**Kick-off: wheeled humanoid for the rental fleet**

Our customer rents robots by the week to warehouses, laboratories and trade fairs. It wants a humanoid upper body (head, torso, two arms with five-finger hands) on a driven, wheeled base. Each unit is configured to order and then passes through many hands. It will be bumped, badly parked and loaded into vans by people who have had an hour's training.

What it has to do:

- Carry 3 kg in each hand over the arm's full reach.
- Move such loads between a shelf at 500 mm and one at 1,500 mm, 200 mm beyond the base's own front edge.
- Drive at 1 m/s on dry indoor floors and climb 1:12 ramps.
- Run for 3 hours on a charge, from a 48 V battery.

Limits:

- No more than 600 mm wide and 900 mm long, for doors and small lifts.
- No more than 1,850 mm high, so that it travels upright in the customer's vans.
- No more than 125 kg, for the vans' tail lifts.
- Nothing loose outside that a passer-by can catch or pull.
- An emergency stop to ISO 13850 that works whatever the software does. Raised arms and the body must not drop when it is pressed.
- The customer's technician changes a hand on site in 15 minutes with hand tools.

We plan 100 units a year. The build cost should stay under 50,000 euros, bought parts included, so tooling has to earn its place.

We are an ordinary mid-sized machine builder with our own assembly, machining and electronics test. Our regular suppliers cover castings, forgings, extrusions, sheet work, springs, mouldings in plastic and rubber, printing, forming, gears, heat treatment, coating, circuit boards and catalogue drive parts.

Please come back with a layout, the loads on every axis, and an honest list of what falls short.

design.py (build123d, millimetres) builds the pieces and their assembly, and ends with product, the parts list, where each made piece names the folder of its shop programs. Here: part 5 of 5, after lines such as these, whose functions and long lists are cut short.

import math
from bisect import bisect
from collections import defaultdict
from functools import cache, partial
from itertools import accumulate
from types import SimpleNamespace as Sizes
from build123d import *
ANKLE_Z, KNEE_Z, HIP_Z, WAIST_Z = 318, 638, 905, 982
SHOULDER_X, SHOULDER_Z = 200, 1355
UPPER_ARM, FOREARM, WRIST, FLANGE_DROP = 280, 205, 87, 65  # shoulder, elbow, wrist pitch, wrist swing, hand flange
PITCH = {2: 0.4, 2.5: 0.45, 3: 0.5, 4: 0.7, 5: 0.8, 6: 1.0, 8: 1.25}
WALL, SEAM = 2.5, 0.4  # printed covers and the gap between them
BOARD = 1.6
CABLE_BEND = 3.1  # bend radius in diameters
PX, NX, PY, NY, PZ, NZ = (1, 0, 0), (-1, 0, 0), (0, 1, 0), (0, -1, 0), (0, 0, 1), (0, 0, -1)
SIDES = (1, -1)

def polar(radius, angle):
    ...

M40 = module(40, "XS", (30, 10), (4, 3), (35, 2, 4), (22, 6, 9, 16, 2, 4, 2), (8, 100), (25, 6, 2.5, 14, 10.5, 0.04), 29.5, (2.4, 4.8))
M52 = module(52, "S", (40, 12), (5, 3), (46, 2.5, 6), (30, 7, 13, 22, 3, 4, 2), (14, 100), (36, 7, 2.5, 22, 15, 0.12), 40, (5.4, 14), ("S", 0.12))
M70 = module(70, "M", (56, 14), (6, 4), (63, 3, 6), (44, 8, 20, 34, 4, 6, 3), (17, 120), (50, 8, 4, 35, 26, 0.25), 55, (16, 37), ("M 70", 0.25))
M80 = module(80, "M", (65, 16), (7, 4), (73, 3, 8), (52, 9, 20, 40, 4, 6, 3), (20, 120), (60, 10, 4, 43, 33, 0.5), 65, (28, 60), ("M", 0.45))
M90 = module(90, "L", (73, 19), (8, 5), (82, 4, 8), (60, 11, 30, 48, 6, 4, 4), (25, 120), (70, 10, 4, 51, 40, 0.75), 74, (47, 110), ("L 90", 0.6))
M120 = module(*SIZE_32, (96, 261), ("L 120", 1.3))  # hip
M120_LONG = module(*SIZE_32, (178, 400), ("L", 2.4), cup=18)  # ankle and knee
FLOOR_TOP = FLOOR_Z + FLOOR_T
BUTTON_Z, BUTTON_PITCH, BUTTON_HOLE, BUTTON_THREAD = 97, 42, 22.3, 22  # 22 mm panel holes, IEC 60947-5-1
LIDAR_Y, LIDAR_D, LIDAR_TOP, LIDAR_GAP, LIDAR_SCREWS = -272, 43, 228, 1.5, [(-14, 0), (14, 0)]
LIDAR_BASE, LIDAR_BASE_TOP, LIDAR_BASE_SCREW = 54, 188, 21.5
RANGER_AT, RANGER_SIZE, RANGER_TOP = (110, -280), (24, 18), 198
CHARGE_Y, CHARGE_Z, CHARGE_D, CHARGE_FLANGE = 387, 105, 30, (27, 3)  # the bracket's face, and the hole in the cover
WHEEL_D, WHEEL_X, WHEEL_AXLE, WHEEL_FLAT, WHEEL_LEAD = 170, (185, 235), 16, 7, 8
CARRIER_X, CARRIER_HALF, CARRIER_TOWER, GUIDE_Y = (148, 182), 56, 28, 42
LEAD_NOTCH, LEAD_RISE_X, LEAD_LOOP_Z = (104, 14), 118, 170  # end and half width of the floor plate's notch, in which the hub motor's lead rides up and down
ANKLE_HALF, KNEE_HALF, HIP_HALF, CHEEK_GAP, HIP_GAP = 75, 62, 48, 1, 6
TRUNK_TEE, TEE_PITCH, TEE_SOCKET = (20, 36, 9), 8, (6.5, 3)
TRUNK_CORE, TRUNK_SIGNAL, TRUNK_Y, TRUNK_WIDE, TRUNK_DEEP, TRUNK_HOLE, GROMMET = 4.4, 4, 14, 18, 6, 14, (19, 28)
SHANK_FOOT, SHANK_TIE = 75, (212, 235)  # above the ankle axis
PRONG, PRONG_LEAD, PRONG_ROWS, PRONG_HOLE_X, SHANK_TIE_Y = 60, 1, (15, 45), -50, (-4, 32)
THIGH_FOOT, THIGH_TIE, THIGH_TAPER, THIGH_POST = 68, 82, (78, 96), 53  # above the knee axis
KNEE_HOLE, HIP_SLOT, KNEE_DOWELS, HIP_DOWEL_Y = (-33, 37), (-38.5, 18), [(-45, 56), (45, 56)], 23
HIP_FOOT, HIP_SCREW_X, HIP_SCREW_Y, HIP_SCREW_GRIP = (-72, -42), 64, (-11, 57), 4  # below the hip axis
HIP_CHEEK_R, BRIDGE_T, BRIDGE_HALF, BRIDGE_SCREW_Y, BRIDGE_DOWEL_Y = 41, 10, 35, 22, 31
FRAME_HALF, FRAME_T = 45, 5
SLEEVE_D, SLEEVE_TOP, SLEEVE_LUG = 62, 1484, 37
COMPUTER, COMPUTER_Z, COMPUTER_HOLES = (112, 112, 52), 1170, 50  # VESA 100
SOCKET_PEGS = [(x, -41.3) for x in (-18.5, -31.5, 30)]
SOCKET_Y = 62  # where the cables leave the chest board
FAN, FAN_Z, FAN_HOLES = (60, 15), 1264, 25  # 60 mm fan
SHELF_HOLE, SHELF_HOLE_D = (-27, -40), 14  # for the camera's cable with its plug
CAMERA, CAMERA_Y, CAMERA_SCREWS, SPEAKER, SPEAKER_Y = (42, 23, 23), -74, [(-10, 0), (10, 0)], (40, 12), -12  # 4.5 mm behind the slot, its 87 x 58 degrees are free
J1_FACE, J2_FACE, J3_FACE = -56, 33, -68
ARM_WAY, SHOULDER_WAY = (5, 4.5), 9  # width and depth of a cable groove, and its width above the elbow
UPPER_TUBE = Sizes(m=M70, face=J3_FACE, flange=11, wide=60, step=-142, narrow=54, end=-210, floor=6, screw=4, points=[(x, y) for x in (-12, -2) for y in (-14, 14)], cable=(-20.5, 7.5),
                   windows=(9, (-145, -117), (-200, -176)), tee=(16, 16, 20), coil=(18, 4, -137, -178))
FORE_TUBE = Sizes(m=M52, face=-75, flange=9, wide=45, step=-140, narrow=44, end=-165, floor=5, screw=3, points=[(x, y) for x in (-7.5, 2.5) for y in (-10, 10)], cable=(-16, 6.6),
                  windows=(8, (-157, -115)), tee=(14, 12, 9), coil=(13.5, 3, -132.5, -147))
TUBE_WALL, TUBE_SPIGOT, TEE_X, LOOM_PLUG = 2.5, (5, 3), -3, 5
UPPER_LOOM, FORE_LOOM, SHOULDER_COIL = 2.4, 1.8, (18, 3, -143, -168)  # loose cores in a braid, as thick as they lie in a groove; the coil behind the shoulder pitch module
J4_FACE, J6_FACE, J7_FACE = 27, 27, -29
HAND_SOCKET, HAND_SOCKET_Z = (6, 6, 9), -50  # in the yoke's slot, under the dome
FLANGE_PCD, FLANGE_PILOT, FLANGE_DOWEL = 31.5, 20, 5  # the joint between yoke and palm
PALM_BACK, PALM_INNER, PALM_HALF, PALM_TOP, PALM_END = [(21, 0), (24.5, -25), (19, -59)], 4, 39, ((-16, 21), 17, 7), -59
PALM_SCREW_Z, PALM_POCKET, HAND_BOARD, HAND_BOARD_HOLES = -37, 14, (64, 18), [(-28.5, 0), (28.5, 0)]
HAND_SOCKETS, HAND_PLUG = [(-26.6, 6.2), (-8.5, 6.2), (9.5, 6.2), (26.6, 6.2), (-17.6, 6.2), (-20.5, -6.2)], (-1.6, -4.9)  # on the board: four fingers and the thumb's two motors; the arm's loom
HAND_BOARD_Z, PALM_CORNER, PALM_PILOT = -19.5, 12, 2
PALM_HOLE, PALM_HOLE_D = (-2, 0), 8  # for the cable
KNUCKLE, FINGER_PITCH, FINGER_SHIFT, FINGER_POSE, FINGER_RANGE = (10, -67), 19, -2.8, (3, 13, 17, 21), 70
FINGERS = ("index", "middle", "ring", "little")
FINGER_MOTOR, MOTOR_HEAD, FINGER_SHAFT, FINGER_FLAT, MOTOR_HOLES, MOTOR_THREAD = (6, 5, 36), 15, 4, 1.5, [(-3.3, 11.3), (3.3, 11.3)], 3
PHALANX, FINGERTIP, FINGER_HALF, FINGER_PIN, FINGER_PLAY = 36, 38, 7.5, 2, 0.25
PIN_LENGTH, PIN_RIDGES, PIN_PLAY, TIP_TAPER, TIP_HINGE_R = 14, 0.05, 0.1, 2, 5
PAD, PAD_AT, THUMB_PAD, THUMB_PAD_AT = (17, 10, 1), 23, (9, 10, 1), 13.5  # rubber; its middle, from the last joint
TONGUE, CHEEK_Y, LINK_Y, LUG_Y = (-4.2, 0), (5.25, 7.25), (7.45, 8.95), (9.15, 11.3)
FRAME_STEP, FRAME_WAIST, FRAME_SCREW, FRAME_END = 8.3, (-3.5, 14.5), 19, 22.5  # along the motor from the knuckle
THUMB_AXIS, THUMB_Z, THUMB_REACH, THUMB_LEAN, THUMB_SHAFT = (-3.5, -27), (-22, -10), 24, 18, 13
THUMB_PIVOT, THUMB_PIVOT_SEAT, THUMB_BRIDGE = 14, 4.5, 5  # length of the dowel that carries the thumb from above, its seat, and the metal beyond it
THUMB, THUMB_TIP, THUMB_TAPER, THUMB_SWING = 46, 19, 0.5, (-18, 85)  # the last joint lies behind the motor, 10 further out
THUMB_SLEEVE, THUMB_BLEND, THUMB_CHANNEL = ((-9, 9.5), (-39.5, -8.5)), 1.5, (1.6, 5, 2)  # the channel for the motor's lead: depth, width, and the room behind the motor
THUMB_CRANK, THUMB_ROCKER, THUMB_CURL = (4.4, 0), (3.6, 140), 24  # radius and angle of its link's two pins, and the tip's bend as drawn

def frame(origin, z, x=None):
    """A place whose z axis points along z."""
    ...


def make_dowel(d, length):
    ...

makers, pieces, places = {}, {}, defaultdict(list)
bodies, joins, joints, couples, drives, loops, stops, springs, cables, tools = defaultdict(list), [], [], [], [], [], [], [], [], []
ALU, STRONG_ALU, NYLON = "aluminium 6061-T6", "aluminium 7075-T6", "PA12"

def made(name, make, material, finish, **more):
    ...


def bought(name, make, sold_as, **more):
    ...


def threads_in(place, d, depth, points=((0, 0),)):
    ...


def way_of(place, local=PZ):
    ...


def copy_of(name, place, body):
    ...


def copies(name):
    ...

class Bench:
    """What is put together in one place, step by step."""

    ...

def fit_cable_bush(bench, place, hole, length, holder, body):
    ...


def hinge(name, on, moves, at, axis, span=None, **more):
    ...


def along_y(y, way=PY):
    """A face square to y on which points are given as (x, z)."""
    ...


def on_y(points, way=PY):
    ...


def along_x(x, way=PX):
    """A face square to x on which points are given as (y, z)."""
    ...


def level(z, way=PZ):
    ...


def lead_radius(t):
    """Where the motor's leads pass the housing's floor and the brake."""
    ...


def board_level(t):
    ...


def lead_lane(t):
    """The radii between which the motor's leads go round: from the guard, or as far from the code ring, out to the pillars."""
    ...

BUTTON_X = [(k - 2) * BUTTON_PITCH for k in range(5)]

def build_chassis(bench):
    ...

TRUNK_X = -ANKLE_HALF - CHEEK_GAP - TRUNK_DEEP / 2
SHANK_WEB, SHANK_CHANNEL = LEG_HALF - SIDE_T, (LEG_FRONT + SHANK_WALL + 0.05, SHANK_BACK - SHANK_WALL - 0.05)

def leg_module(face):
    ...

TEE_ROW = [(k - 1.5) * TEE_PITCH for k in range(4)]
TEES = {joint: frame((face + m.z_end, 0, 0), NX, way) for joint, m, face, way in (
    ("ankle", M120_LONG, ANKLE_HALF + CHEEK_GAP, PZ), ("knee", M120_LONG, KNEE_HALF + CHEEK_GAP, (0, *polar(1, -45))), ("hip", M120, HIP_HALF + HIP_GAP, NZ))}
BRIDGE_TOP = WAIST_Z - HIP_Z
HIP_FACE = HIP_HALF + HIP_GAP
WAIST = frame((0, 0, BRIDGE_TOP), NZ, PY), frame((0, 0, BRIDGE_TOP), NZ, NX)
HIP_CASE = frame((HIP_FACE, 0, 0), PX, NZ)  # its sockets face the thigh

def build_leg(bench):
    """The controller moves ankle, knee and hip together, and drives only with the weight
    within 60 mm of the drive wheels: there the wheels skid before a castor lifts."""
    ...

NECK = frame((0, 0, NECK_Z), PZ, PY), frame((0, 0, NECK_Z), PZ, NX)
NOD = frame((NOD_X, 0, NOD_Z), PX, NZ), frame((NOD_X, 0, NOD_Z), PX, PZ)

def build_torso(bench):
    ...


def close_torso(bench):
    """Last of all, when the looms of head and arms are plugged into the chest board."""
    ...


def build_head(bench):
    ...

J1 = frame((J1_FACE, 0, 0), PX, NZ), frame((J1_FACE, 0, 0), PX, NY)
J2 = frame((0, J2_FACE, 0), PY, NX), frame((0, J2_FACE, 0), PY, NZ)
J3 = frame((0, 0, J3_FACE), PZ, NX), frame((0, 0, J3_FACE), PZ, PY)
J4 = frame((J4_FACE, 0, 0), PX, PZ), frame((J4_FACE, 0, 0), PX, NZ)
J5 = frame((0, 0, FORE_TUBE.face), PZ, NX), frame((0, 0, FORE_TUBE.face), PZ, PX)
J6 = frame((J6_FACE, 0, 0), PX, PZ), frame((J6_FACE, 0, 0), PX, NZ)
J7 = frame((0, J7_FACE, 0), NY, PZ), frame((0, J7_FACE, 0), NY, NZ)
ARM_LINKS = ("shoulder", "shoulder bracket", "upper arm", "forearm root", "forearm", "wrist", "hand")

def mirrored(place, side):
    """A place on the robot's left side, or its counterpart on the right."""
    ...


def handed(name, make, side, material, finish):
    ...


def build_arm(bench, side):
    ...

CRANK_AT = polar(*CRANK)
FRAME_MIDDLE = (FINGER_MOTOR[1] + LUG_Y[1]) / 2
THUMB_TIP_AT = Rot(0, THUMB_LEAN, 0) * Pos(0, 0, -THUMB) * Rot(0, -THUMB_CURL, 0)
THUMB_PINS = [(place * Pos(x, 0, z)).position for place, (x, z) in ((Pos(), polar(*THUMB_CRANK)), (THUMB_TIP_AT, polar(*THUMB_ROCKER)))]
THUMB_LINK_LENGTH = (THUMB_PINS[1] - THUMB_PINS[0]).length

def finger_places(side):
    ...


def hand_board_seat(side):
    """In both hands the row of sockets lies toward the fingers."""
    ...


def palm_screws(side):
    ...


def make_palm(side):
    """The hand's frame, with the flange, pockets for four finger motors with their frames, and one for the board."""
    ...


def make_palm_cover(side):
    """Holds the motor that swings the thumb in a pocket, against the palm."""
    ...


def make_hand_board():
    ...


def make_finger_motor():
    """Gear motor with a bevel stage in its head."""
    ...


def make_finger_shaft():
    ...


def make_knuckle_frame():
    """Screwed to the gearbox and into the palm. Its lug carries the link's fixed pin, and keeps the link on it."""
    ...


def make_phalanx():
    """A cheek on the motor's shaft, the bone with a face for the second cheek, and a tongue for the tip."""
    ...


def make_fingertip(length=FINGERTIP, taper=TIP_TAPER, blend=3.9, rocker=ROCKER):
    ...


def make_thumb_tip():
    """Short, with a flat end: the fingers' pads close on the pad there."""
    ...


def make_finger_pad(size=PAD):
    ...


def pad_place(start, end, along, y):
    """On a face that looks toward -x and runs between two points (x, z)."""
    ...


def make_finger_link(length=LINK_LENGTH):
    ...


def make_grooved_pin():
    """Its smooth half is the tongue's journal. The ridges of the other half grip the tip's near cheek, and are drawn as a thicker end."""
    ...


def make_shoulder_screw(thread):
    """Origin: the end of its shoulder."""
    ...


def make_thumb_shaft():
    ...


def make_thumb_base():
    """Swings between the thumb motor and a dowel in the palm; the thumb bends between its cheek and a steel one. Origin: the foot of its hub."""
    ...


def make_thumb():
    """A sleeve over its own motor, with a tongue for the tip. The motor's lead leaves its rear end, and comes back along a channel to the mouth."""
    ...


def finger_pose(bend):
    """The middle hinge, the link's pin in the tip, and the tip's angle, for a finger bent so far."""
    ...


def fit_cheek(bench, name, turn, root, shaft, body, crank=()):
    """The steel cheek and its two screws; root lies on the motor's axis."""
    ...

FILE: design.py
def build_hand(bench, side, flange, hand):
    tag, at = "left" if side > 0 else "right", partial(mirrored, side=side)
    plain, inward, (depth, wide, _) = Pos(at(flange).position), (-side, 0, 0), FINGER_MOTOR
    double, single = (f"micro gear motor 12 V with encoder, planetary and hardened bevel stage, 15 rpm, 0.3 N m, slip clutch 0.7 N m, {ends} 4 mm D shaft" for ends in ("double", "long"))
    gearbox = {"material": "steel, brass", "finish": "blackened steel", "grams": 22, "threads": threads_in(along_y(wide), 2, MOTOR_THREAD, on_y(MOTOR_HOLES))}
    case = bought("Finger motor", make_finger_motor, double, **gearbox)
    shaft = bought("Finger motor shaft", make_finger_shaft, double, material="steel", finish="bright steel", grams=1.4)
    pin = bought("Knuckle pin", make_grooved_pin, f"grooved pin, half-length taper grooves, ISO 8745 {FINGER_PIN} x {PIN_LENGTH}", material="steel", finish="blackened steel", grams=0.35)
    pivot, short_pivot = (bought(name, partial(make_shoulder_screw, thread), f"shoulder screw 3 x 2, M2 x {thread}", material="hardened alloy steel", finish="blackened steel", grams=0.45,
                                 threads=[{"male": True, "d": 2, "pitch": PITCH[2], "from": (0, 0, 0), "to": (0, 0, -thread)}]) for name, thread in (("Link screw", 3.8), ("Short link screw", 2)))
    rubber = made("Finger pad", make_finger_pad, "rubber NR", "#2b2b2e rubber")
    palm = bench.put(handed("Palm", partial(make_palm, side), side, ALU, "#b9b8bf anodised"), plain, hand)
    fit_cable_bush(bench, at(flange * Pos(*PALM_HOLE, PALM_PILOT)), PALM_HOLE_D, PALM_TOP[2] + PALM_PILOT, palm, hand)
    bench.put(bought("Dowel 5x12", partial(make_dowel, FLANGE_DOWEL, 12), "ISO2338 5x12"), plain * Pos(0, FLANGE_PCD / 2, -PALM_TOP[2]), hand, PZ, 20, (palm, "glue"))
    seat = at(flange * hand_board_seat(side))
    bench.put(made("Hand board", make_hand_board, "FR4", "green"), seat, hand, inward, 40)
    bench.screws(seat * Pos(0, 0, BOARD), 2, BOARD, hand, HAND_BOARD_HOLES)
    for name, y, bend in zip(FINGERS, finger_places(side), FINGER_POSE):
        root, finger = at(flange * Pos(KNUCKLE[0], y, KNUCKLE[1])), Bench(f"{tag} {name} finger")
        bone, tip, link = (f"{tag} {name} {n}" for n in ("phalanx", "tip", "link"))
        (hx, hz), (px, pz), curl = finger_pose(bend)
        axis, bent, middle = way_of(root, PY), root * Rot(0, bend, 0), root * Pos(hx, 0, hz)
        motor = [copy_of(case, root, hand), copy_of(shaft, bent, bone)]
        finger.step(motor)
        finger.put(made("Phalanx", make_phalanx, STRONG_ALU, "#4a494e anodised"), bent, bone, way_of(root, NY), 20, (motor[1], "glue"))
        fit_cheek(finger, "Finger cheek", 90, bent, motor[1], bone)
        end = finger.put(made("Fingertip", make_fingertip, STRONG_ALU, "#4a494e anodised"), middle * Rot(0, curl, 0), tip, way_of(bent, NZ), 20)
        finger.put(pin, middle * along_y(CHEEK_Y[1]), tip, axis, 16, (end, "press"))
        grip = middle * Rot(0, curl, 0) * pad_place((-depth, 0), (TIP_TAPER - depth, -FINGERTIP), PAD_AT, 0)
        finger.put(rubber, grip, tip, way_of(grip), 5, (end, "glue"))
        crank = root * Pos(CRANK_AT[0], 0, CRANK_AT[1])
        finger.put(made("Finger link", make_finger_link, "stainless steel 304", "blackened steel"), crank * frame((0, LINK_Y[0], 0), PY, (px - CRANK_AT[0], 0, pz - CRANK_AT[1])), link, axis, 8)
        finger.put(pivot, root * Pos(px, 0, pz) * along_y(CHEEK_Y[1]), tip, axis, 10)
        finger.put(made("Knuckle frame", make_knuckle_frame, STRONG_ALU, "#4a494e anodised"), root, hand, axis, 8)
        finger.screws(root * along_y(LUG_Y[1] - 2.3), 2, LUG_Y[1] - 2.3 - wide, hand, on_y(MOTOR_HOLES), MOTOR_THREAD - 0.5)
        bench.take(finger, inward, 50)
        bench.screws(root * frame((FRAME_WAIST[0], FRAME_MIDDLE, FRAME_SCREW), NX), 2, depth - FRAME_WAIST[0], hand)
        hinge(f"{tag} {name}", hand, bone, root.position, axis, [-bend, FINGER_RANGE - bend])
        hinge(tip, bone, tip, middle.position, axis)
        hinge(link, hand, link, crank.position, axis)
        loops.append({"between": [link, tip], "at": tuple((root * Pos(px, 0, pz)).position), "axis": axis})
        drives.append({"joint": f"{tag} {name}", "by": motor, "rated": 0.3, "peak": 0.6, "speed": 90})

    base, thumb, tip, link = (f"{tag} thumb{n}" for n in (" base", "", " tip", " link"))
    pad, digit = Bench(f"{tag} palm cover"), Bench(f"{tag} thumb digit")
    hub = at(flange * Pos(*THUMB_AXIS, THUMB_Z[0]))
    knuckle, gear = hub * Pos(-THUMB_REACH, 0, (THUMB_Z[1] - THUMB_Z[0]) / 2), hub * Pos(0, 0, -0.5 - wide)
    cover = pad.put(handed("Palm cover", partial(make_palm_cover, side), side, NYLON, "#8d8b92 paint"), plain, hand)
    swing = pad.step([copy_of(bought("Thumb motor", make_finger_motor, single, **gearbox), frame(gear.position, PY, PX), hand),
                      copy_of(bought("Thumb motor shaft", make_thumb_shaft, single, material="steel", finish="bright steel", grams=1.6), gear, base)], (side, 0, 0), 20)
    joins.append([swing[0], cover, "glue"])
    hanging, last, axis = knuckle * Rot(0, THUMB_LEAN, 0), knuckle * THUMB_TIP_AT, way_of(knuckle, PY)
    bend = digit.step([copy_of(case, hanging * Rot(0, 180, 0), thumb), copy_of(shaft, knuckle, base)])
    digit.put(made("Thumb", make_thumb, NYLON, "#2b2b2e plastic"), hanging, thumb, way_of(hanging, NZ), 40, (bend[0], "glue"))
    end = digit.put(made("Thumb tip", make_thumb_tip, STRONG_ALU, "#2b2b2e anodised"), last, tip, way_of(hanging, NZ), 20)
    digit.put(pin, last * along_y(CHEEK_Y[1]), tip, axis, 16, (end, "press"))
    for grip in (last * level(-THUMB_TIP, NZ) * Rot(0, 0, 90), last * Rot(0, 0, 180) * pad_place((-depth, 0), (THUMB_TAPER - depth, -THUMB_TIP), THUMB_PAD_AT, 0)):
        digit.put(made("Thumb pad", partial(make_finger_pad, THUMB_PAD), "rubber NR", "#2b2b2e rubber"), grip, tip, way_of(grip), 5, (end, "glue"))
    carrier = digit.put(made("Thumb base", make_thumb_base, STRONG_ALU, "#2b2b2e anodised"), hub, base, way_of(hub, NY), 20, (bend[1], "glue"))
    fit_cheek(digit, "Thumb cheek", 0, knuckle, bend[1], base, on_y([polar(*THUMB_CRANK)]))
    crank, rocker = (knuckle * Pos(p) for p in THUMB_PINS)
    rod = made("Thumb link", partial(make_finger_link, THUMB_LINK_LENGTH), "stainless steel 304", "blackened steel")
    digit.put(rod, crank * frame((0, LINK_Y[0], 0), PY, tuple(THUMB_PINS[1] - THUMB_PINS[0])), link, axis, 8)
    digit.put(short_pivot, crank * along_y(CHEEK_Y[1]), base, axis, 10)
    digit.put(pivot, rocker * along_y(CHEEK_Y[1]), tip, axis, 10)
    pad.take(digit, PZ, 20)
    joins.append([carrier, swing[1], "glue"])
    bench.take(pad, inward, 60)
    bench.screws(at(flange * along_x(0, NX)), 3, PALM_INNER, hand, [(y, -side * z) for y, z in palm_screws(side)])
    bench.put(bought("Dowel 4x14", partial(make_dowel, FINGER_SHAFT, THUMB_PIVOT), "ISO2338 4x14"), at(flange * Pos(*THUMB_AXIS, -THUMB_PIVOT)), hand, PZ, 16)  # the hand yoke shuts it in
    hinge(f"{tag} thumb swing", hand, base, hub.position, (0, 0, side), list(THUMB_SWING))
    hinge(f"{tag} thumb bend", base, thumb, knuckle.position, way_of(hub, NY), [-25, 20])
    hinge(tip, thumb, tip, last.position, axis)
    hinge(link, base, link, crank.position, axis)
    loops.append({"between": [link, tip], "at": tuple(rocker.position), "axis": axis})
    drives.extend({"joint": f"{tag} thumb {name}", "by": motor, "rated": 0.3, "peak": 0.6, "speed": 90} for name, motor in (("swing", swing), ("bend", bend)))


# ================================================================ cables
# A cable with several cores is drawn as one round strand, without its plugs and ties
def cable(d, *runs, finish="black rubber"):
    """A cable through runs of (body, place, corner, corner, ...); its corners are rounded. A Vector is no corner, but a point of a curve."""
    corners_ = [(body, (place * Pos(*p)).position, not isinstance(p, Vector)) for body, place, *points in runs for p in points]
    ways = [(b[1] - a[1]).normalized() for a, b in zip(corners_, corners_[1:])]
    through = [[*corners_[0][:2], ways[0]]]
    for (body, p, sharp), a, b in zip(corners_[1:], ways, ways[1:]):
        reach = sharp * CABLE_BEND * d * math.tan(math.radians(a.get_angle(b)) / 2)
        through += [[body, p - a * reach, a], [body, p + b * reach, b]] if reach > 1 else [[body, p, (a + b).normalized()]]
    through.append([*corners_[-1][:2], ways[-1]])
    kept = [q for k, q in enumerate(through) if not k or (q[1] - through[k - 1][1]).length > 0.8]
    cables.append({"d": d, "finish": finish, "through": [[body, [round(v, 2) for v in p], [round(v, 3) for v in way]] for body, p, way in kept]})


def service_coil(radius, turns, top, bottom):
    """From the z axis out into a helix, and back. A joint's twist opens or closes it by half a turn, so that the cores bend a little and are not wrung."""
    lead_in, end = [(0.4, 0), (0.72, 10), (0.93, 27)], 360 * turns + 90
    plan_ = [*lead_in, *((1, angle) for angle in range(45, end, 45)), *((r, end - angle) for r, angle in lead_in[::-1])]
    return [(0, 0, top), *(Vector(*polar(r * radius, angle), top + (bottom - top) * k / (len(plan_) - 1)) for k, (r, angle) in enumerate(plan_)), (0, 0, bottom)]


def twin_lead(d, apart, *runs):
    """A red and a black core, side by side along apart."""
    for way, finish in zip(SIDES, ("#b01818 plastic", "black plastic")):
        cable(d, *((body, place * Pos(Vector(apart) * way * 0.55 * d), *points) for body, place, *points in runs), finish=finish)


def plug(m, place, across=0):
    """Where a cable ends in a module's socket."""
    return tuple((place * Pos(m.tail.d / 2 - 0.35 * m.tail.socket, across, m.z_board - m.tail.room / 2)).position)


def lay_module_leads(m, place, tail, case):
    """The motor's phases come through in one sleeve, and go round the code ring to their holes under the board: under the guard's roof, or tacked to the brake with silicone."""
    t, lead, board = m.tail, lead_radius(m.tail), board_level(m.tail)
    inside, outside = lead_lane(t)
    low, lane, apart = t.brake + t.core / 2 + 0.1, (inside + outside) / 2, min(t.core, (outside - inside - t.core - 0.3) / 2)
    cable(t.screw - 0.2, (case, place, (lead, 0, m.z_floor + 0.5), (lead, 0, m.z_tail - low)))
    for k, (x, y) in enumerate(t.leads):
        end = math.degrees(math.atan2(y, x))
        turns = round(abs(end) / 18)
        bow = [(*polar(lane + (k - 1) * apart, end * i / turns), low) for i in range(1, turns)]
        cable(t.core, (case, tail, (lead, 0, low), *bow, (x, y, low), (x, y, board - t.core / 2)), finish="copper")
    if t.brake:  # the coil's two cores in one sleeve
        cable(1.2, (case, tail, (*t.coil, t.brake), (*t.coil, board - 1.6)))


def lay_chassis_cables():
    """Heights are measured from the floor plate."""
    floor, row = Pos(0, 0, FLOOR_TOP), BUTTON_Z - FLOOR_TOP
    fixed = lambda d, *points: cable(d, ("chassis", floor, *points))
    pair = lambda d, apart, *points: twin_lead(d, apart, ("chassis", floor, *points))
    pair(7.5, PX, (-55, 48, 92), (-55, -105, 92), (-55, -105, 62))  # battery to contactors, 16 mm2
    fixed(8, (0, 288, CHARGE_Z - FLOOR_TOP), (0, CHARGE_Y - 30, CHARGE_Z - FLOOR_TOP))  # charging socket, 2 x 2.5 mm2 and pilot
    pair(4.4, PX, (-20, -80, 19), (-20, -50, 19))  # contactors to wheel controller, 6 mm2
    fixed(7, (-100, -115, 16), (-158, -115, 16))  # contactors to brake chopper, 2 x 1.5 mm2
    fixed(5, (-40, -130, 16), (-40, -157, 16))  # logic fuse to converter, 2 x 0.75 mm2
    fixed(5, (10, -168, 16), (58, -168, 16))  # 24 V to safety relay
    fixed(3, (-12, -213, 14), (-12, -221, 14))  # 24 V to network switch
    fixed(3, (58, -105, 34), (10, -105, 34))  # safety relay to contactor coils
    fixed(4, (70, -178, 59), (70, -218, 59), (BUTTON_X[0], -218, 44), (BUTTON_X[0], -262, row), (BUTTON_X[0], -284, row))  # stop button, two channels
    fixed(5, (BUTTON_X[4], -290, row), (BUTTON_X[4], -205, row), (35, -205, 44), (35, -120, 44), (10, -120, 44))  # power button
    fixed(4, (BUTTON_X[1], -288, row), (BUTTON_X[1], -230, 16), (-25, -230, 16))  # network socket
    fixed(4, (0, LIDAR_Y + LIDAR_BASE / 2, 74), (0, -230, 74), (0, -230, 22))  # lidar
    fixed(3, (-12, -202, 30), (-12, -202, 92), (-12, LIDAR_Y + LIDAR_BASE / 2, 92))  # 24 V to lidar
    fixed(3, (10, -162, 24), (46, -162, 24), (46, -50, 24))  # 24 V to wheel controller
    fixed(4, (-30, -80, 30), (-30, -50, 30))  # CAN, from the trunk's terminals to the wheel controller, where the bus ends
    fixed(5, (0, -80, 48), (0, -60, 48), (100, -60, 48), (125, -96, 30), (172, -96, 30), (172, -117, 30))  # brake fuse to brake supply, 2 x 0.75 mm2
    fixed(5, (162, -171, 22), (82, -171, 22))  # brake supply to safety relay
    fixed(4, (58, -92, 52), (10, -92, 52))  # the joints' brake rail, from the safety relay to the trunk's terminals
    fixed(4, (72, -82, 26), (72, -50, 26))  # the wheels' brake rail and the stop signal, from the safety relay to the wheel controller
    fixed(3, (63, -178, 47), (63, -298, 47), (BUTTON_X[2], -298, 47), (BUTTON_X[2], -298, row + 9.8))  # release button of the joints
    fixed(3, (77, -178, 38), (77, -236, 38), (BUTTON_X[3], -268, row), (BUTTON_X[3], -294, row))  # release button of the wheels
    for side, tag, x, feed in ((1, "left", 70, 2), (-1, "right", -30, -70)):
        across, y, under = side * RANGER_AT[0], RANGER_AT[1], RANGER_TOP - 16 - FLOOR_TOP
        fixed(3, (across, y, under), (across, y, 74), (across, -38, 74), (x, -38, 74), (x, -38, 36))  # range sensor, RS-485
        fixed(2.5, (across - side * 6, y, under), (across - side * 6, y, 90), (feed, -192, 90), (feed, -192, 30))  # and its 24 V
        # The hub motor's lead rises in the floor plate's notch, and crosses to the controller in a high loop that follows the suspension
        cable(WHEEL_LEAD, (f"{tag} wheel carrier", Pos(), (side * (CARRIER_X[1] + 20), 0, WHEEL_D / 2), (side * LEAD_RISE_X, 0, WHEEL_D / 2), (side * LEAD_RISE_X, 0, LEAD_LOOP_Z)),
              ("chassis", Pos(), (side * 12, -20, LEAD_LOOP_Z), (side * 12, -20, FLOOR_TOP + 36)))


def lay_strand(d, start, end, row, flat, square, finish):
    """One strand of the trunk, in four lengths. row is its socket in each tee; flat and square are how far it lies from the middle of a groove, and of a hole."""
    ankle, knee, hip = (Pos(0, 0, z) for z in (ANKLE_Z, KNEE_Z, HIP_Z))
    groove, cheek, under = -SHANK_WEB - TRUNK_DEEP / 2, -HIP_FACE - TRUNK_DEEP / 2, BRIDGE_TOP - BRIDGE_T + TRUNK_CORE / 2 + 0.3
    (wide, _, tall), deep, lay = TRUNK_TEE, TEE_SOCKET[1], partial(cable, d, finish=finish)
    at_ankle, at_knee, at_hip = ankle * TEES["ankle"] * Pos(0, row), knee * TEES["knee"] * Pos(0, -row), hip * TEES["hip"] * Pos(0, -row)
    back, edge = (0, 0, tall - deep), (wide / 2 - deep, 0, tall / 2)
    beside = lambda x, y, z: (x, y + flat, z)
    bundled = lambda x, y, z: (x + square[0], y + square[1], z)
    lay(start, ("chassis", Pos(), beside(TRUNK_X, TRUNK_Y, 130)), ("chassis", ankle, beside(TRUNK_X, TRUNK_Y, -30)), ("shank", at_ankle, (6, 0, 50), (0, 0, 16), back))
    lay(("shank", at_ankle, edge, (17, 0, tall / 2)), ("shank", ankle, bundled(PRONG_HOLE_X, TRUNK_Y, 39), bundled(PRONG_HOLE_X, TRUNK_Y, SHANK_FOOT + PRONG + 10), beside(groove, TRUNK_Y, 190)),
        ("shank", knee, beside(groove, TRUNK_Y, -26)), ("thigh", at_knee, (0, 0, 29), back))
    bend = -45 + 1.4 * row  # behind the knee's module it goes a quarter of the way round, between the tail cover and the drum
    lay(("thigh", at_knee, edge, (22, 0, 4)), ("thigh", knee, (-49.5, *polar(51, bend)), (-42, *polar(43.5, bend / 4 + 12)), bundled(*KNEE_HOLE, 24), bundled(*KNEE_HOLE, THIGH_TIE + 10)),
        ("thigh", hip, beside(HIP_SLOT[0] + 1.5, HIP_SLOT[1], HIP_FOOT[0] - 20), beside(HIP_SLOT[0] - 1.5, HIP_SLOT[1], -39)), ("thigh", at_hip, (17, 0, tall / 2), edge))
    lay(("thigh", at_hip, back, (0, 0, 29)), ("pelvis", hip, beside(cheek, 0, 33), beside(cheek, 0, under), beside(-24, 0, under), bundled(0, 0, under)), ("torso", Pos(), bundled(0, 0, 1092)), end)


def lay_trunk():
    """It is plugged in at a tee in each drum, which feeds that servo board by a flat tail; its slim plugs pass every hole and the waist's shaft, one after the other.
    Where a joint turns, the strands hang in a loose bow in the idler's hollow. The top length has a branch for the waist."""
    near, far = TRUNK_CORE / 2 + 0.05, TRUNK_CORE + TRUNK_SIGNAL / 2 + 0.15
    terminal = lambda x, z: ("chassis", Pos(), (TRUNK_X + x, -80, z), (TRUNK_X + x, -50, z))
    board = lambda x, z: ("torso", Pos(), (x, 38, z), (x, SOCKET_Y, z), (x, SOCKET_Y, 1130))
    for way, row, finish in zip(SIDES, (TEE_ROW[2], TEE_ROW[1]), ("#b01818 plastic", "black plastic")):
        lay_strand(TRUNK_CORE, terminal(way * 4, 130), board(3.6 + way * 3.6, 1090), row, way * near, (-near, way * near), finish)
    lay_strand(TRUNK_SIGNAL, terminal(-10, 130), board(-SOCKET_PEGS[2][0], 1090), TEE_ROW[3], far, (near, near), "black rubber")  # logic rail, brake rail and CAN
    switch = ("chassis", Pos(), (15, -232, FLOOR_TOP + 22), (15, -232, 160), (TRUNK_X - 12, -150, 160), (TRUNK_X - 12, -50, 160), (TRUNK_X, -30, 130))
    computer = ("torso", Pos(), (6, -32, 1092), (6, -32, COMPUTER_Z - COMPUTER[1] / 2))
    lay_strand(TRUNK_SIGNAL, switch, computer, TEE_ROW[0], -far, (near, -near), "#23427a plastic")  # Ethernet, past every board
    for body, z, m, case, start in (("shank", ANKLE_Z, M120_LONG, leg_module(ANKLE_HALF + CHEEK_GAP), 10), ("thigh", KNEE_Z, M120_LONG, leg_module(KNEE_HALF + CHEEK_GAP), 14), ("thigh", HIP_Z, M120, HIP_CASE, 10)):
        cable(3, (body, Pos(0, 0, z) * case, (start, 0, m.z_end - 1.6), (22, 0, m.z_end - 1.6), plug(m, Pos())))
    cable(5, ("torso", Pos(), (0, 4, 1091), plug(M90, Pos(0, 0, HIP_Z) * WAIST[0])))


def lay_torso_cables():
    fixed = lambda d, *points: cable(d, ("torso", Pos(), *points))
    twin = lambda apart, *points: twin_lead(1.2, apart, ("torso", Pos(), *points))
    fixed(5, (31.5, SOCKET_Y, 1130), (31.5, SOCKET_Y, 1064), (30, 30, 1064), (30, 30, 1096))  # converter, 48 V in and 24 V out
    fixed(5, (18.5, SOCKET_Y, 1130), (18.5, SOCKET_Y, 1081), (42, -10, 1081), (42, -10, 1114))  # computer, 24 V
    fixed(4, (-48, SOCKET_Y - 3, 1165), (-98, 54, 1165), (-98, -15, 1165), (-COMPUTER[0] / 2, -15, 1165))  # computer, four CAN pairs
    twin(PY, (48, 58.5, 1177), (58, 56, 1177), (58, 56, 1230), (0, 56, FAN_Z - 8), (0, FRAME_HALF, FAN_Z - 2))  # fan
    fixed(3, (6.5, SOCKET_Y, 1210), (6.5, SOCKET_Y, 1330), (0, 11, 1330), plug(M40, NECK[0]))  # neck yaw motor and encoders
    gap = (M40.d + SLEEVE_D) / 4 - WALL / 2  # the head's two cables rise in a loose bow between the neck's post and its sleeve
    rise = lambda at, bow: [("torso", Pos(), (*polar(gap, at), 1345), (*polar(gap, at), 1396), (*polar(gap, at + bow / 2), 1414), (*polar(gap, at + bow), 1434)), ("neck", Pos(), (*polar(gap, at + bow / 2), 1454), (*polar(gap, at), 1474))]
    cable(3, ("torso", Pos(), (-6.5, SOCKET_Y, 1210), (-6.5, SOCKET_Y, 1330), (-22, 20, 1330)), *rise(171, -45), ("neck", Pos(), (-8, 0, 1493), plug(M40, NOD[0])))  # neck pitch motor and encoders
    cable(3.5, ("torso", Pos(), (-20, -20, 1226), (-20, -20, 1300)), *rise(189, 45), ("neck", Pos(), (-22, -12, 1505)),
          ("head", Pos(), (*SHELF_HOLE, 1550), (*SHELF_HOLE, 1594), (-14, CAMERA_Y + CAMERA[1] / 2, 1594)))  # camera
    cable(2, ("head", Pos(), (0, CAMERA_Y + CAMERA[1] / 2, 1585), (0, -27, 1585)))  # voice module, on the camera's hub
    for x in SIDES:  # light strips
        twin(PZ, (x * 46, SOCKET_Y, 1190), (x * 102, 56, 1190), (x * 102, -50, 1190), (x * 100, -68, 1205))
        twin(PZ, (x * 131.5, -48, 1266), (x * 100, -62, 1290), (x * 46, -83, 1326))
    twin(PX, (97, -70, 1202), (70, -64, 1150), (36, -66, 1100), (36, -75, 1100))
    twin(PX, (46, -83, 1326), (44, -78, 1315), (40, -86, 1304))

def lay_arm_cables(side):
    """The loom has three lengths: from the chest board to the upper arm's tee, on to the forearm's tee, and on to the hand's socket. Their 5 mm plugs pass every shaft.
    Behind each joint that twists by 170 degrees it has a service coil. A branch of the loom, or a lead from a tee, feeds each board."""
    tag = "left" if side > 0 else "right"
    shoulder, bracket, upper, root, fore, wrist, hand = (f"{tag} {n}" for n in ARM_LINKS)
    s, e, w, v, f = (Pos(side * SHOULDER_X, 0, SHOULDER_Z - drop) for drop in accumulate((0, UPPER_ARM, FOREARM, WRIST, FLANGE_DROP)))
    sided = lambda runs: [(body, place, *(p if isinstance(p, Vector) else (side * p[0], *p[1:]) for p in points)) for body, place, *points in runs]
    lay, twin = lambda d, *runs: cable(d, *sided(runs)), lambda d, apart, *runs: twin_lead(d, apart, *sided(runs))
    groove, way_down = J4_FACE + ARM_WAY[1] - 1.3, J2_FACE + ARM_WAY[1] - 1.5
    socket = lambda at, rise: (PALM_POCKET - BOARD - rise, side * at[0], HAND_BOARD_Z - at[1])
    inlet = lambda t: (0, 0, t.end + t.floor + t.tee[2] - 2)
    outlet = lambda t, y, row=0: (TEE_X - t.tee[0] / 2 + 2, y * t.tee[1] / 4, t.end + t.floor + 5 + 10 * row)
    lay(UPPER_LOOM, ("torso", Pos(), (32, SOCKET_Y, 1210), (20, SOCKET_Y, 1316), (20, 0, 1316), (17, 0, SHOULDER_Z)), ("torso", s * along_x(0, (side, 0, 0)), *service_coil(*SHOULDER_COIL)[::-1]),
        (shoulder, s, (-58.5, 0, 0), (-29, -38, 0), (-17, -45.5, 0), (0, -45.5, 0)), (bracket, s, (0, way_down, 2.3), (0, way_down, -46), (0, 12, -57), (0, 0, -57)),
        (upper, s, *service_coil(*UPPER_TUBE.coil), inlet(UPPER_TUBE)))  # 8 wide
    lay(UPPER_LOOM, ("torso", s, (-174, 14, -39), (-160, 0, -34), plug(M90, J1[0])))
    lay(UPPER_LOOM, (shoulder, s, (-33, -32.6, 0), plug(M80, J2[0])))
    lay(UPPER_LOOM, (upper, s, outlet(UPPER_TUBE, 1, 1), (-29.5, 4, -189), (-32.5, 0, -143), plug(M70, J3[0])))
    lay(2, (upper, s, outlet(UPPER_TUBE, 1), (-21, 2, -199)), (upper, e, (-21.5, 2.2, 30.5), (-33.6, 2.2, 30.5), plug(M70, J4[0], 2.2)))
    twin(1, PX, (upper, s, (-11, 0, -195), (-21.5, -2, -195), (-21, -2.1, -217), (-18.5, -22.6, -217), (-12, -27.3, -204), (-4, -29, -196)))  # light strip, on the loom's 24 V pair
    lay(FORE_LOOM, (upper, s, outlet(UPPER_TUBE, -1), (-18.7, -0.5, -199)), (upper, e, (-20, 0, 30.5), (-33.6, -2.2, 30.5), (-33.6, 0, -2)), (root, e, (groove, 0, 3), (groove, 0, -42), (0, 0, -48)),
        (fore, e, *service_coil(*FORE_TUBE.coil), inlet(FORE_TUBE)))  # 4.6 wide, behind the tee's fuse
    lay(FORE_LOOM, (fore, e, outlet(FORE_TUBE, 1), (-24.5, 3, -153), (-24.5, 0, -128), plug(M52, J5[0])))
    lay(FORE_LOOM, (fore, e, outlet(FORE_TUBE, 1), (-16, 1.2, -155)), (fore, w, (-16, 1.2, 37), (-24.3, 1.2, 27), plug(M52, J6[0], 1.2)))
    lay(FORE_LOOM, (fore, e, outlet(FORE_TUBE, -1), (-16, -1.2, -155)), (fore, w, (-16, -1.2, 37), (-24.3, -5, 27), (-24.3, 0, -1.5)),
        (wrist, w, (groove, 0, 1.8), (groove, 0, -20), (24.8, 0, -29), (24.8, 0, -59), (20, 22.3, -61), (6, 22.3, -61)), (wrist, v, (0, 22.3, -1.5)),
        (hand, v, (0, -32, 1.8), (0, -32, HAND_SOCKET_Z + HAND_SOCKET[2] - 4)))
    lay(FORE_LOOM, (wrist, w, (12, 22.3, -61), (0, 22.3, -61)), (wrist, v, plug(M52, J7[0])))
    lay(FORE_LOOM, (hand, v, (0, J7_FACE, HAND_SOCKET_Z + 2), (*PALM_HOLE, HAND_SOCKET_Z + 2)), (hand, f, (*PALM_HOLE, socket(HAND_PLUG, 0)[2]), socket(HAND_PLUG, 3)))  # the hand's own lead
    *fingers, swing, bend = HAND_SOCKETS
    for y, at in zip(finger_places(side)[::side], fingers):
        lay(1.5, (hand, f, socket(at, 2), (KNUCKLE[0], y, KNUCKLE[1] + FINGER_MOTOR[2])))
    lay(1.5, (hand, f, socket(swing, 2), (9, 20, -26), (0, 19, -26), (0, THUMB_AXIS[1] + FINGER_MOTOR[2], -26)))
    knuckle, channel = Pos(THUMB_AXIS[0] - THUMB_REACH, THUMB_AXIS[1], sum(THUMB_Z) / 2) * Rot(0, THUMB_LEAN, 0), FINGER_MOTOR[0] + THUMB_CHANNEL[0] / 2
    sleeve = [tuple((knuckle * Pos(channel, 0, z)).position) for z in (THUMB_SLEEVE[1][1] + 2.5, -FINGER_MOTOR[2] - 1)]
    lay(1.2, (hand, f, socket(bend, 2), *[(5, 14, -13)] * (side < 0), (8, -19.1, -13), (-2, -18, -13)), (f"{tag} thumb base", f, (-12, -17, -14), (-17, -17.5, -23.4)), (f"{tag} thumb", f, *sleeve))  # thumb bend


def lay_cables():
    lay_chassis_cables()
    lay_trunk()
    lay_torso_cables()
    for side in SIDES:
        lay_arm_cables(side)


def build_robot():
    line = Bench("robot")
    build_chassis(line)
    build_leg(line)
    build_torso(line)
    build_head(line)
    for side in SIDES:
        build_arm(line, side)
    close_torso(line)
    lay_cables()
    return line.steps


def both_arms(**moves):
    return {f"{tag} {joint.replace('_', ' ')}": value for tag in ("left", "right") for joint, value in moves.items()}


def grasp(angle):
    return both_arms(**{finger: angle for finger in FINGERS}, thumb_bend=angle / 4)


def poses(*moves):
    pose = {drive["joint"]: 0 for drive in drives if "wheel" not in drive["joint"]}
    return [{"move": (pose := {**pose, **move}), "seconds": seconds} for seconds, move in moves]


if __name__ == "__main__":
    order = build_robot()
    assembly = Compound(children=[
        *copies("Floor plate"),  # Floor plate
        *copies("Castor plate"),  # Castor plate
        *copies("Castor fork"),  # Castor fork
        *copies("Castor wheel"),  # Castor wheel
        *copies("Screw M5x12"),  # Screw M5x12
        *copies("Wheel carrier"),  # Wheel carrier
        *copies("Guide bush"),  # Guide bush
        *copies("Wheel guide"),  # Wheel guide
        *copies("Screw M6x22"),  # Screw M6x22
        *copies("Wheel spring"),  # Wheel spring
        *copies("Spring bridge"),  # Spring bridge
        *copies("Screw M6x25"),  # Screw M6x25
        *copies("Deck post"),  # Deck post
        *copies("Screw M8x25"),  # Screw M8x25
        *copies("Battery"),  # Battery
        *copies("Screw M4x12"),  # Screw M4x12
        *copies("Wheel controller"),  # Wheel controller
        *copies("Contactor unit"),  # Contactor unit
        *copies("Safety relay"),  # Safety relay
        *copies("Brake supply"),  # Brake supply
        *copies("Logic converter"),  # Logic converter
        *copies("Brake chopper"),  # Brake chopper
        *copies("Network switch"),  # Network switch
        *copies("Lidar post"),  # Lidar post
        *copies("Screw M4x18"),  # Screw M4x18
        *copies("Cover block"),  # Cover block
        *copies("Cover screw 3.9x19"),  # Cover screw 3.9x19
        *copies("Button panel"),  # Button panel
        *copies("Stop button"),  # Stop button
        *copies("Network socket"),  # Network socket
        *copies("Release button"),  # Release button
        *copies("Power button"),  # Power button
        *copies("Panel nut"),  # Panel nut
        *copies("Lidar"),  # Lidar
        *copies("Screw M3x8"),  # Screw M3x8
        *copies("Charging bracket"),  # Charging bracket
        *copies("Charging socket"),  # Charging socket
        *copies("Front chassis cover"),  # Front chassis cover
        *copies("Cover rail left"),  # Cover rail left
        *copies("Range sensor"),  # Range sensor
        *copies("Cover rail right"),  # Cover rail right
        *copies("Rear chassis cover"),  # Rear chassis cover
        *copies("Cover screw 2.9x13"),  # Cover screw 2.9x13
        *copies("Bumper"),  # Bumper
        *copies("Skirt"),  # Skirt
        *copies("Hatch"),  # Hatch
        *copies("Hatch grommet"),  # Hatch grommet
        *copies("Hub motor axle"),  # Hub motor axle
        *copies("Hub motor wheel"),  # Hub motor wheel
        *copies("Axle clamp"),  # Axle clamp
        *copies("Ankle drum"),  # Ankle drum
        *copies("Rotor shaft 120"),  # Rotor shaft 120
        *copies("Rotor 120"),  # Rotor 120
        *copies("Bearing 25x37x7 inner ring"),  # Bearing 25x37x7 inner ring
        *copies("Bearing 25x37x7 outer ring"),  # Bearing 25x37x7 outer ring
        *copies("Motor housing 120"),  # Motor housing 120
        *copies("Lead sleeve 120"),  # Lead sleeve 120
        *copies("Stator 120"),  # Stator 120
        *copies("Bearing plate 120"),  # Bearing plate 120
        *copies("Brake L"),  # Brake L
        *copies("Brake disc L"),  # Brake disc L
        *copies("Screw M3x14"),  # Screw M3x14
        *copies("Wave generator 120 long"),  # Wave generator 120 long
        *copies("Flexspline 120 long"),  # Flexspline 120 long
        *copies("Output bearing 120 long"),  # Output bearing 120 long
        *copies("Circular spline 120 long"),  # Circular spline 120 long
        *copies("Lip seal 120 long"),  # Lip seal 120 long
        *copies("Inner seal 120 long"),  # Inner seal 120 long
        *copies("Screw M5x16"),  # Screw M5x16
        *copies("Cable tube 120 long"),  # Cable tube 120 long
        *copies("Code ring L"),  # Code ring L
        *copies("Output magnet ring L"),  # Output magnet ring L
        *copies("Servo board L"),  # Servo board L
        *copies("Tail cover L"),  # Tail cover L
        *copies("Screw M5x25"),  # Screw M5x25
        *copies("Trunk tee"),  # Trunk tee
        *copies("Bearing 75x95x10 inner ring"),  # Bearing 75x95x10 inner ring
        *copies("Bearing 75x95x10 outer ring"),  # Bearing 75x95x10 outer ring
        *copies("Ankle idler cheek"),  # Ankle idler cheek
        *copies("Ankle drive cheek"),  # Ankle drive cheek
        *copies("Screw M8x18"),  # Screw M8x18
        *copies("Ankle tie"),  # Ankle tie
        *copies("Deck plate"),  # Deck plate
        *copies("Dowel 6x16"),  # Dowel 6x16
        *copies("Screw M8x20"),  # Screw M8x20
        *copies("Screw M6x16"),  # Screw M6x16
        *copies("Ankle lid"),  # Ankle lid
        *copies("Knee drum"),  # Knee drum
        *copies("Shank drive side"),  # Shank drive side
        *copies("Screw M8x16"),  # Screw M8x16
        *copies("Shank tie"),  # Shank tie
        *copies("Shank idler side"),  # Shank idler side
        *copies("Screw M6x18"),  # Screw M6x18
        *copies("Knee cap"),  # Knee cap
        *copies("Screw M4x10"),  # Screw M4x10
        *copies("Thigh frame"),  # Thigh frame
        *copies("Thigh tube"),  # Thigh tube
        *copies("Hip drum"),  # Hip drum
        *copies("Brake L 120"),  # Brake L 120
        *copies("Brake disc L 120"),  # Brake disc L 120
        *copies("Wave generator 120"),  # Wave generator 120
        *copies("Flexspline 120"),  # Flexspline 120
        *copies("Output bearing 120"),  # Output bearing 120
        *copies("Circular spline 120"),  # Circular spline 120
        *copies("Lip seal 120"),  # Lip seal 120
        *copies("Inner seal 120"),  # Inner seal 120
        *copies("Cable tube 120"),  # Cable tube 120
        *copies("Hip idler cheek"),  # Hip idler cheek
        *copies("Hip drive cheek"),  # Hip drive cheek
        *copies("Screw M8x14"),  # Screw M8x14
        *copies("Dowel 4x10"),  # Dowel 4x10
        *copies("Torso base"),  # Torso base
        *copies("Rotor shaft 90"),  # Rotor shaft 90
        *copies("Rotor 90"),  # Rotor 90
        *copies("Motor housing 90"),  # Motor housing 90
        *copies("Lead sleeve 90"),  # Lead sleeve 90
        *copies("Stator 90"),  # Stator 90
        *copies("Bearing plate 90"),  # Bearing plate 90
        *copies("Brake L 90"),  # Brake L 90
        *copies("Brake disc L 90"),  # Brake disc L 90
        *copies("Wave generator 90"),  # Wave generator 90
        *copies("Flexspline 90"),  # Flexspline 90
        *copies("Output bearing 90"),  # Output bearing 90
        *copies("Circular spline 90"),  # Circular spline 90
        *copies("Lip seal 90"),  # Lip seal 90
        *copies("Inner seal 90"),  # Inner seal 90
        *copies("Cable tube 90"),  # Cable tube 90
        *copies("Screw M4x20"),  # Screw M4x20
        *copies("Waist bridge"),  # Waist bridge
        *copies("Screw M6x12"),  # Screw M6x12
        *copies("Waist hood rear"),  # Waist hood rear
        *copies("Waist hood front"),  # Waist hood front
        *copies("Cover screw 2.9x9.5"),  # Cover screw 2.9x9.5
        *copies("Frame plate"),  # Frame plate
        *copies("Shoulder ring"),  # Shoulder ring
        *copies("Neck post"),  # Neck post
        *copies("Screw M5x14"),  # Screw M5x14
        *copies("Frame web"),  # Frame web
        *copies("Computer"),  # Computer
        *copies("Chest converter"),  # Chest converter
        *copies("Fan"),  # Fan
        *copies("Screw M3x20"),  # Screw M3x20
        *copies("Standoff"),  # Standoff
        *copies("Chest board"),  # Chest board
        *copies("Screw M3x10"),  # Screw M3x10
        *copies("Rotor shaft 40"),  # Rotor shaft 40
        *copies("Rotor 40"),  # Rotor 40
        *copies("Bearing 8x12x3.5 inner ring"),  # Bearing 8x12x3.5 inner ring
        *copies("Bearing 8x12x3.5 outer ring"),  # Bearing 8x12x3.5 outer ring
        *copies("Motor housing 40"),  # Motor housing 40
        *copies("Lead sleeve 40"),  # Lead sleeve 40
        *copies("Stator 40"),  # Stator 40
        *copies("Bearing plate 40"),  # Bearing plate 40
        *copies("Wave generator 40"),  # Wave generator 40
        *copies("Flexspline 40"),  # Flexspline 40
        *copies("Output bearing 40"),  # Output bearing 40
        *copies("Circular spline 40"),  # Circular spline 40
        *copies("Lip seal 40"),  # Lip seal 40
        *copies("Inner seal 40"),  # Inner seal 40
        *copies("Screw M2x6"),  # Screw M2x6
        *copies("Output spindle 40"),  # Output spindle 40
        *copies("Board spacer"),  # Board spacer
        *copies("Code ring XS"),  # Code ring XS
        *copies("Lead guard XS"),  # Lead guard XS
        *copies("Output magnet XS"),  # Output magnet XS
        *copies("Servo board XS"),  # Servo board XS
        *copies("Tail cover XS"),  # Tail cover XS
        *copies("Screw M2x14"),  # Screw M2x14
        *copies("Screw M2x10"),  # Screw M2x10
        *copies("Neck sleeve"),  # Neck sleeve
        *copies("Bib"),  # Bib
        *copies("Bib light left"),  # Bib light left
        *copies("Bib light right"),  # Bib light right
        *copies("Neck yoke"),  # Neck yoke
        *copies("Screw M2x8"),  # Screw M2x8
        *copies("Head shelf"),  # Head shelf
        *copies("Cable bush 14"),  # Cable bush 14
        *copies("Head cheek"),  # Head cheek
        *copies("Screw M3x12"),  # Screw M3x12
        *copies("Camera"),  # Camera
        *copies("Voice module"),  # Voice module
        *copies("Crown"),  # Crown
        *copies("Camera window"),  # Camera window
        *copies("Head shell"),  # Head shell
        *copies("Visor"),  # Visor
        *copies("Shoulder collar left"),  # Shoulder collar left
        *copies("Shoulder yoke"),  # Shoulder yoke
        *copies("Rotor shaft 80"),  # Rotor shaft 80
        *copies("Rotor 80"),  # Rotor 80
        *copies("Bearing 17x26x5 inner ring"),  # Bearing 17x26x5 inner ring
        *copies("Bearing 17x26x5 outer ring"),  # Bearing 17x26x5 outer ring
        *copies("Motor housing 80"),  # Motor housing 80
        *copies("Lead sleeve 80"),  # Lead sleeve 80
        *copies("Stator 80"),  # Stator 80
        *copies("Bearing plate 80"),  # Bearing plate 80
        *copies("Brake M"),  # Brake M
        *copies("Brake disc M"),  # Brake disc M
        *copies("Screw M2.5x10"),  # Screw M2.5x10
        *copies("Wave generator 80"),  # Wave generator 80
        *copies("Flexspline 80"),  # Flexspline 80
        *copies("Output bearing 80"),  # Output bearing 80
        *copies("Circular spline 80"),  # Circular spline 80
        *copies("Lip seal 80"),  # Lip seal 80
        *copies("Inner seal 80"),  # Inner seal 80
        *copies("Cable tube 80"),  # Cable tube 80
        *copies("Code ring M"),  # Code ring M
        *copies("Output magnet ring M"),  # Output magnet ring M
        *copies("Servo board M"),  # Servo board M
        *copies("Tail cover M"),  # Tail cover M
        *copies("Screw M2.5x8"),  # Screw M2.5x8
        *copies("Screw M3x16"),  # Screw M3x16
        *copies("Shoulder ball rear left"),  # Shoulder ball rear left
        *copies("Shoulder ball front left"),  # Shoulder ball front left
        *copies("Elbow ring"),  # Elbow ring
        *copies("Upper arm tube"),  # Upper arm tube
        *copies("Screw M4x14"),  # Screw M4x14
        *copies("Upper arm tee"),  # Upper arm tee
        *copies("Rotor shaft 70"),  # Rotor shaft 70
        *copies("Rotor 70"),  # Rotor 70
        *copies("Motor housing 70"),  # Motor housing 70
        *copies("Lead sleeve 70"),  # Lead sleeve 70
        *copies("Stator 70"),  # Stator 70
        *copies("Bearing plate 70"),  # Bearing plate 70
        *copies("Brake M 70"),  # Brake M 70
        *copies("Brake disc M 70"),  # Brake disc M 70
        *copies("Wave generator 70"),  # Wave generator 70
        *copies("Flexspline 70"),  # Flexspline 70
        *copies("Output bearing 70"),  # Output bearing 70
        *copies("Circular spline 70"),  # Circular spline 70
        *copies("Lip seal 70"),  # Lip seal 70
        *copies("Inner seal 70"),  # Inner seal 70
        *copies("Cable tube 70"),  # Cable tube 70
        *copies("Shoulder bracket"),  # Shoulder bracket
        *copies("Screw M4x8"),  # Screw M4x8
        *copies("Shoulder cap"),  # Shoulder cap
        *copies("Wrist ring"),  # Wrist ring
        *copies("Forearm tube"),  # Forearm tube
        *copies("Forearm tee"),  # Forearm tee
        *copies("Rotor shaft 52"),  # Rotor shaft 52
        *copies("Rotor 52"),  # Rotor 52
        *copies("Bearing 12x18x4 inner ring"),  # Bearing 12x18x4 inner ring
        *copies("Bearing 12x18x4 outer ring"),  # Bearing 12x18x4 outer ring
        *copies("Motor housing 52"),  # Motor housing 52
        *copies("Lead sleeve 52"),  # Lead sleeve 52
        *copies("Stator 52"),  # Stator 52
        *copies("Bearing plate 52"),  # Bearing plate 52
        *copies("Brake S"),  # Brake S
        *copies("Brake disc S"),  # Brake disc S
        *copies("Wave generator 52"),  # Wave generator 52
        *copies("Flexspline 52"),  # Flexspline 52
        *copies("Output bearing 52"),  # Output bearing 52
        *copies("Circular spline 52"),  # Circular spline 52
        *copies("Lip seal 52"),  # Lip seal 52
        *copies("Inner seal 52"),  # Inner seal 52
        *copies("Cable tube 52"),  # Cable tube 52
        *copies("Code ring S"),  # Code ring S
        *copies("Lead guard S"),  # Lead guard S
        *copies("Output magnet ring S"),  # Output magnet ring S
        *copies("Servo board S"),  # Servo board S
        *copies("Tail cover S"),  # Tail cover S
        *copies("Screw M2.5x12"),  # Screw M2.5x12
        *copies("Seam ring"),  # Seam ring
        *copies("Forearm root left"),  # Forearm root left
        *copies("Cable bush 13"),  # Cable bush 13
        *copies("Wrist block"),  # Wrist block
        *copies("Dowel 3x8"),  # Dowel 3x8
        *copies("Wrist drive cheek"),  # Wrist drive cheek
        *copies("Wrist idler cheek"),  # Wrist idler cheek
        *copies("Upper arm cover front"),  # Upper arm cover front
        *copies("Arm light guide"),  # Arm light guide
        *copies("LED strip"),  # LED strip
        *copies("Upper arm cover rear"),  # Upper arm cover rear
        *copies("Root cover rear left"),  # Root cover rear left
        *copies("Root cover front left"),  # Root cover front left
        *copies("Forearm cover rear"),  # Forearm cover rear
        *copies("Forearm cover front"),  # Forearm cover front
        *copies("Wrist cover rear"),  # Wrist cover rear
        *copies("Wrist cover front"),  # Wrist cover front
        *copies("Palm left"),  # Palm left
        *copies("Cable bush 8"),  # Cable bush 8
        *copies("Dowel 5x12"),  # Dowel 5x12
        *copies("Hand board"),  # Hand board
        *copies("Screw M2x5"),  # Screw M2x5
        *copies("Finger motor"),  # Finger motor
        *copies("Finger motor shaft"),  # Finger motor shaft
        *copies("Phalanx"),  # Phalanx
        *copies("Finger cheek"),  # Finger cheek
        *copies("Screw M2x12"),  # Screw M2x12
        *copies("Fingertip"),  # Fingertip
        *copies("Knuckle pin"),  # Knuckle pin
        *copies("Finger pad"),  # Finger pad
        *copies("Finger link"),  # Finger link
        *copies("Link screw"),  # Link screw
        *copies("Knuckle frame"),  # Knuckle frame
        *copies("Palm cover left"),  # Palm cover left
        *copies("Thumb motor"),  # Thumb motor
        *copies("Thumb motor shaft"),  # Thumb motor shaft
        *copies("Thumb"),  # Thumb
        *copies("Thumb tip"),  # Thumb tip
        *copies("Thumb pad"),  # Thumb pad
        *copies("Thumb base"),  # Thumb base
        *copies("Thumb cheek"),  # Thumb cheek
        *copies("Thumb link"),  # Thumb link
        *copies("Short link screw"),  # Short link screw
        *copies("Dowel 4x14"),  # Dowel 4x14
        *copies("Hand yoke"),  # Hand yoke
        *copies("Hand socket"),  # Hand socket
        *copies("Wrist dome"),  # Wrist dome
        *copies("Shoulder collar right"),  # Shoulder collar right
        *copies("Shoulder ball rear right"),  # Shoulder ball rear right
        *copies("Shoulder ball front right"),  # Shoulder ball front right
        *copies("Forearm root right"),  # Forearm root right
        *copies("Root cover rear right"),  # Root cover rear right
        *copies("Root cover front right"),  # Root cover front right
        *copies("Palm right"),  # Palm right
        *copies("Palm cover right"),  # Palm cover right
        *copies("Chest shell"),  # Chest shell
        *copies("Flank light left"),  # Flank light left
        *copies("Flank light right"),  # Flank light right
        *copies("Belly light"),  # Belly light
        *copies("Breast light"),  # Breast light
        *copies("Back shell"),  # Back shell
    ])

    product = {
        "name": "Wheeled humanoid robot with folding leg",
        "yearly": 100,
        "pieces": pieces,
        "bodies": dict(bodies),
        "joins": joins,  # "glue" on a bearing, stator, shaft or dowel is retaining compound
        "joints": joints,
        "couples": couples,
        "loops": loops,
        "stops": stops,
        "springs": springs,
        "drives": drives,
        "tools": tools,
        "rolls": {"along": NY, "wheels": [["left wheel", "Hub motor wheel-1"], ["right wheel", "Hub motor wheel-2"], *([f"castor roll {k}", f"Castor wheel-{k}"] for k in range(1, 5))]},
        # Rails
        #   48 V battery, 60 A: battery to the contactor unit (60 A fuse, 2 x 16 mm2). The charging socket is dead until the charger's pilot closes the battery's charge port (20 A fuse).
        #   48 V drives, behind both contactors: wheel controller (30 A fuse, 2 x 6 mm2), brake chopper (10 A fuse), and the trunk (40 A fuse, 2 x 6 mm2; the controller holds its sum to 35 A).
        #   48 V arms, from the trunk on the chest board: a 20 A blade fuse each, 2 x 1.5 mm2; below the elbow the 5 A slow fuse in the upper arm's tee, 2 x 0.5 mm2. The neck has a 3 A fuse.
        #   48 V brakes, 3.5 A, from the brake supply (7.5 A fuse, ahead of the contactors; its buffer outlasts a flat battery) through two NO contacts of the safety relay in series.
        #     It feeds every brake coil, and the logic and gate drivers of every servo board: a 0.75 mm2 core in the trunk, and one of 0.5 mm2 in each loom. The drive rail cannot feed it back.
        #   48 V logic, 5 A fuse, about 2 A, switched by the power button only: logic converter, and a 0.75 mm2 pair of the trunk to the chest board.
        #   24 V chassis, 5 A, from the logic converter: safety relay, contactor coils, network switch, wheel controller's logic, lidar, range sensors; a cable to each.
        #   24 V chest, 5 A, from the chest converter: computer (5 V by USB to camera and voice module), fan, and all light strips; the arms' have a pair in each loom.
        #   12 V hand, 2.4 A at stall, made on each hand board from the arm's 48 V behind a 2 A fuse.
        # Drivers and inputs
        #   Hub motors, their encoders and brakes: wheel controller, one 8 mm cable each through the axle.
        #   Ankle, knee, hip, waist and shoulder pitch (12 A peak in the motor): servo board L. Shoulder roll, upper arm twist and elbow (7 A): servo board M.
        #   Forearm twist and wrist (2.5 A): servo board S. Each board reads its output's magnet and its motor's optical code ring, and switches its own brake.
        #   Each board hangs on a tee or a branch by one short lead with drive rail, brake rail and CAN. An arm at rated torque and speed draws 15 A.
        #   Neck motors (1 A): two drivers on the chest board; servo board XS only reads magnet and code ring. One cable each.
        #   Six finger and thumb motors a hand (0.4 A) with their encoders: hand board, one flat lead each.
        #   Lidar and network socket: network switch, and from it the trunk's Ethernet cable straight to the computer. Range sensors: RS-485 to the wheel controller.
        #   CAN: four lines, each from its own terminated port of the computer to 120 ohm at its far end, with stubs under 0.15 m.
        #     Trunk: waist, hip, knee, ankle, wheel controller. Each arm: seven servo boards, hand board. Neck: the chest board's two drivers.
        #   Stop button: two channels to the safety relay, which drops both contactors and the brake rail. The brakes close and the gates go dead, whatever any program does.
        #     The computer stays on, and learns of the stop from an input of the wheel controller.
        #   Release buttons, one for the joints and one for the wheels: while the relay is off (its NC contacts) and a button is held, it feeds that brake rail.
        #     A board that starts without the drive rail shorts its motor and lifts its brake, so that the joint gives way slowly to a hand.
        "cables": cables,
        "order": order,
        "show": poses(
            (1.3, {"roll": 300, "neck yaw": 35, **both_arms(shoulder_roll=15, elbow=50, thumb_swing=60)}),
            (1.8, {"ankle": 42, "knee": 85, "hip": 30, "neck yaw": 0, "neck pitch": 22, **both_arms(shoulder_pitch=45, shoulder_roll=10, upper_arm_twist=-12, elbow=55, forearm_twist=15, wrist_pitch=15, wrist_swing=20)}),
            (0.6, {**grasp(35), **both_arms(thumb_swing=30, wrist_swing=0)}),
            (1.8, {"ankle": 0, "knee": 0, "hip": 0, "waist": 50, "neck pitch": -8, **both_arms(shoulder_pitch=25, elbow=95, wrist_pitch=-25)}),
            (1.2, {"neck yaw": 25, **grasp(0), **both_arms(shoulder_pitch=65, elbow=30, forearm_twist=60, wrist_pitch=0)}),
        ),
        "spec": {"grams": 113000, "volts": 48, "run_hours": 3, "size": [540, None, 1675]},
    }
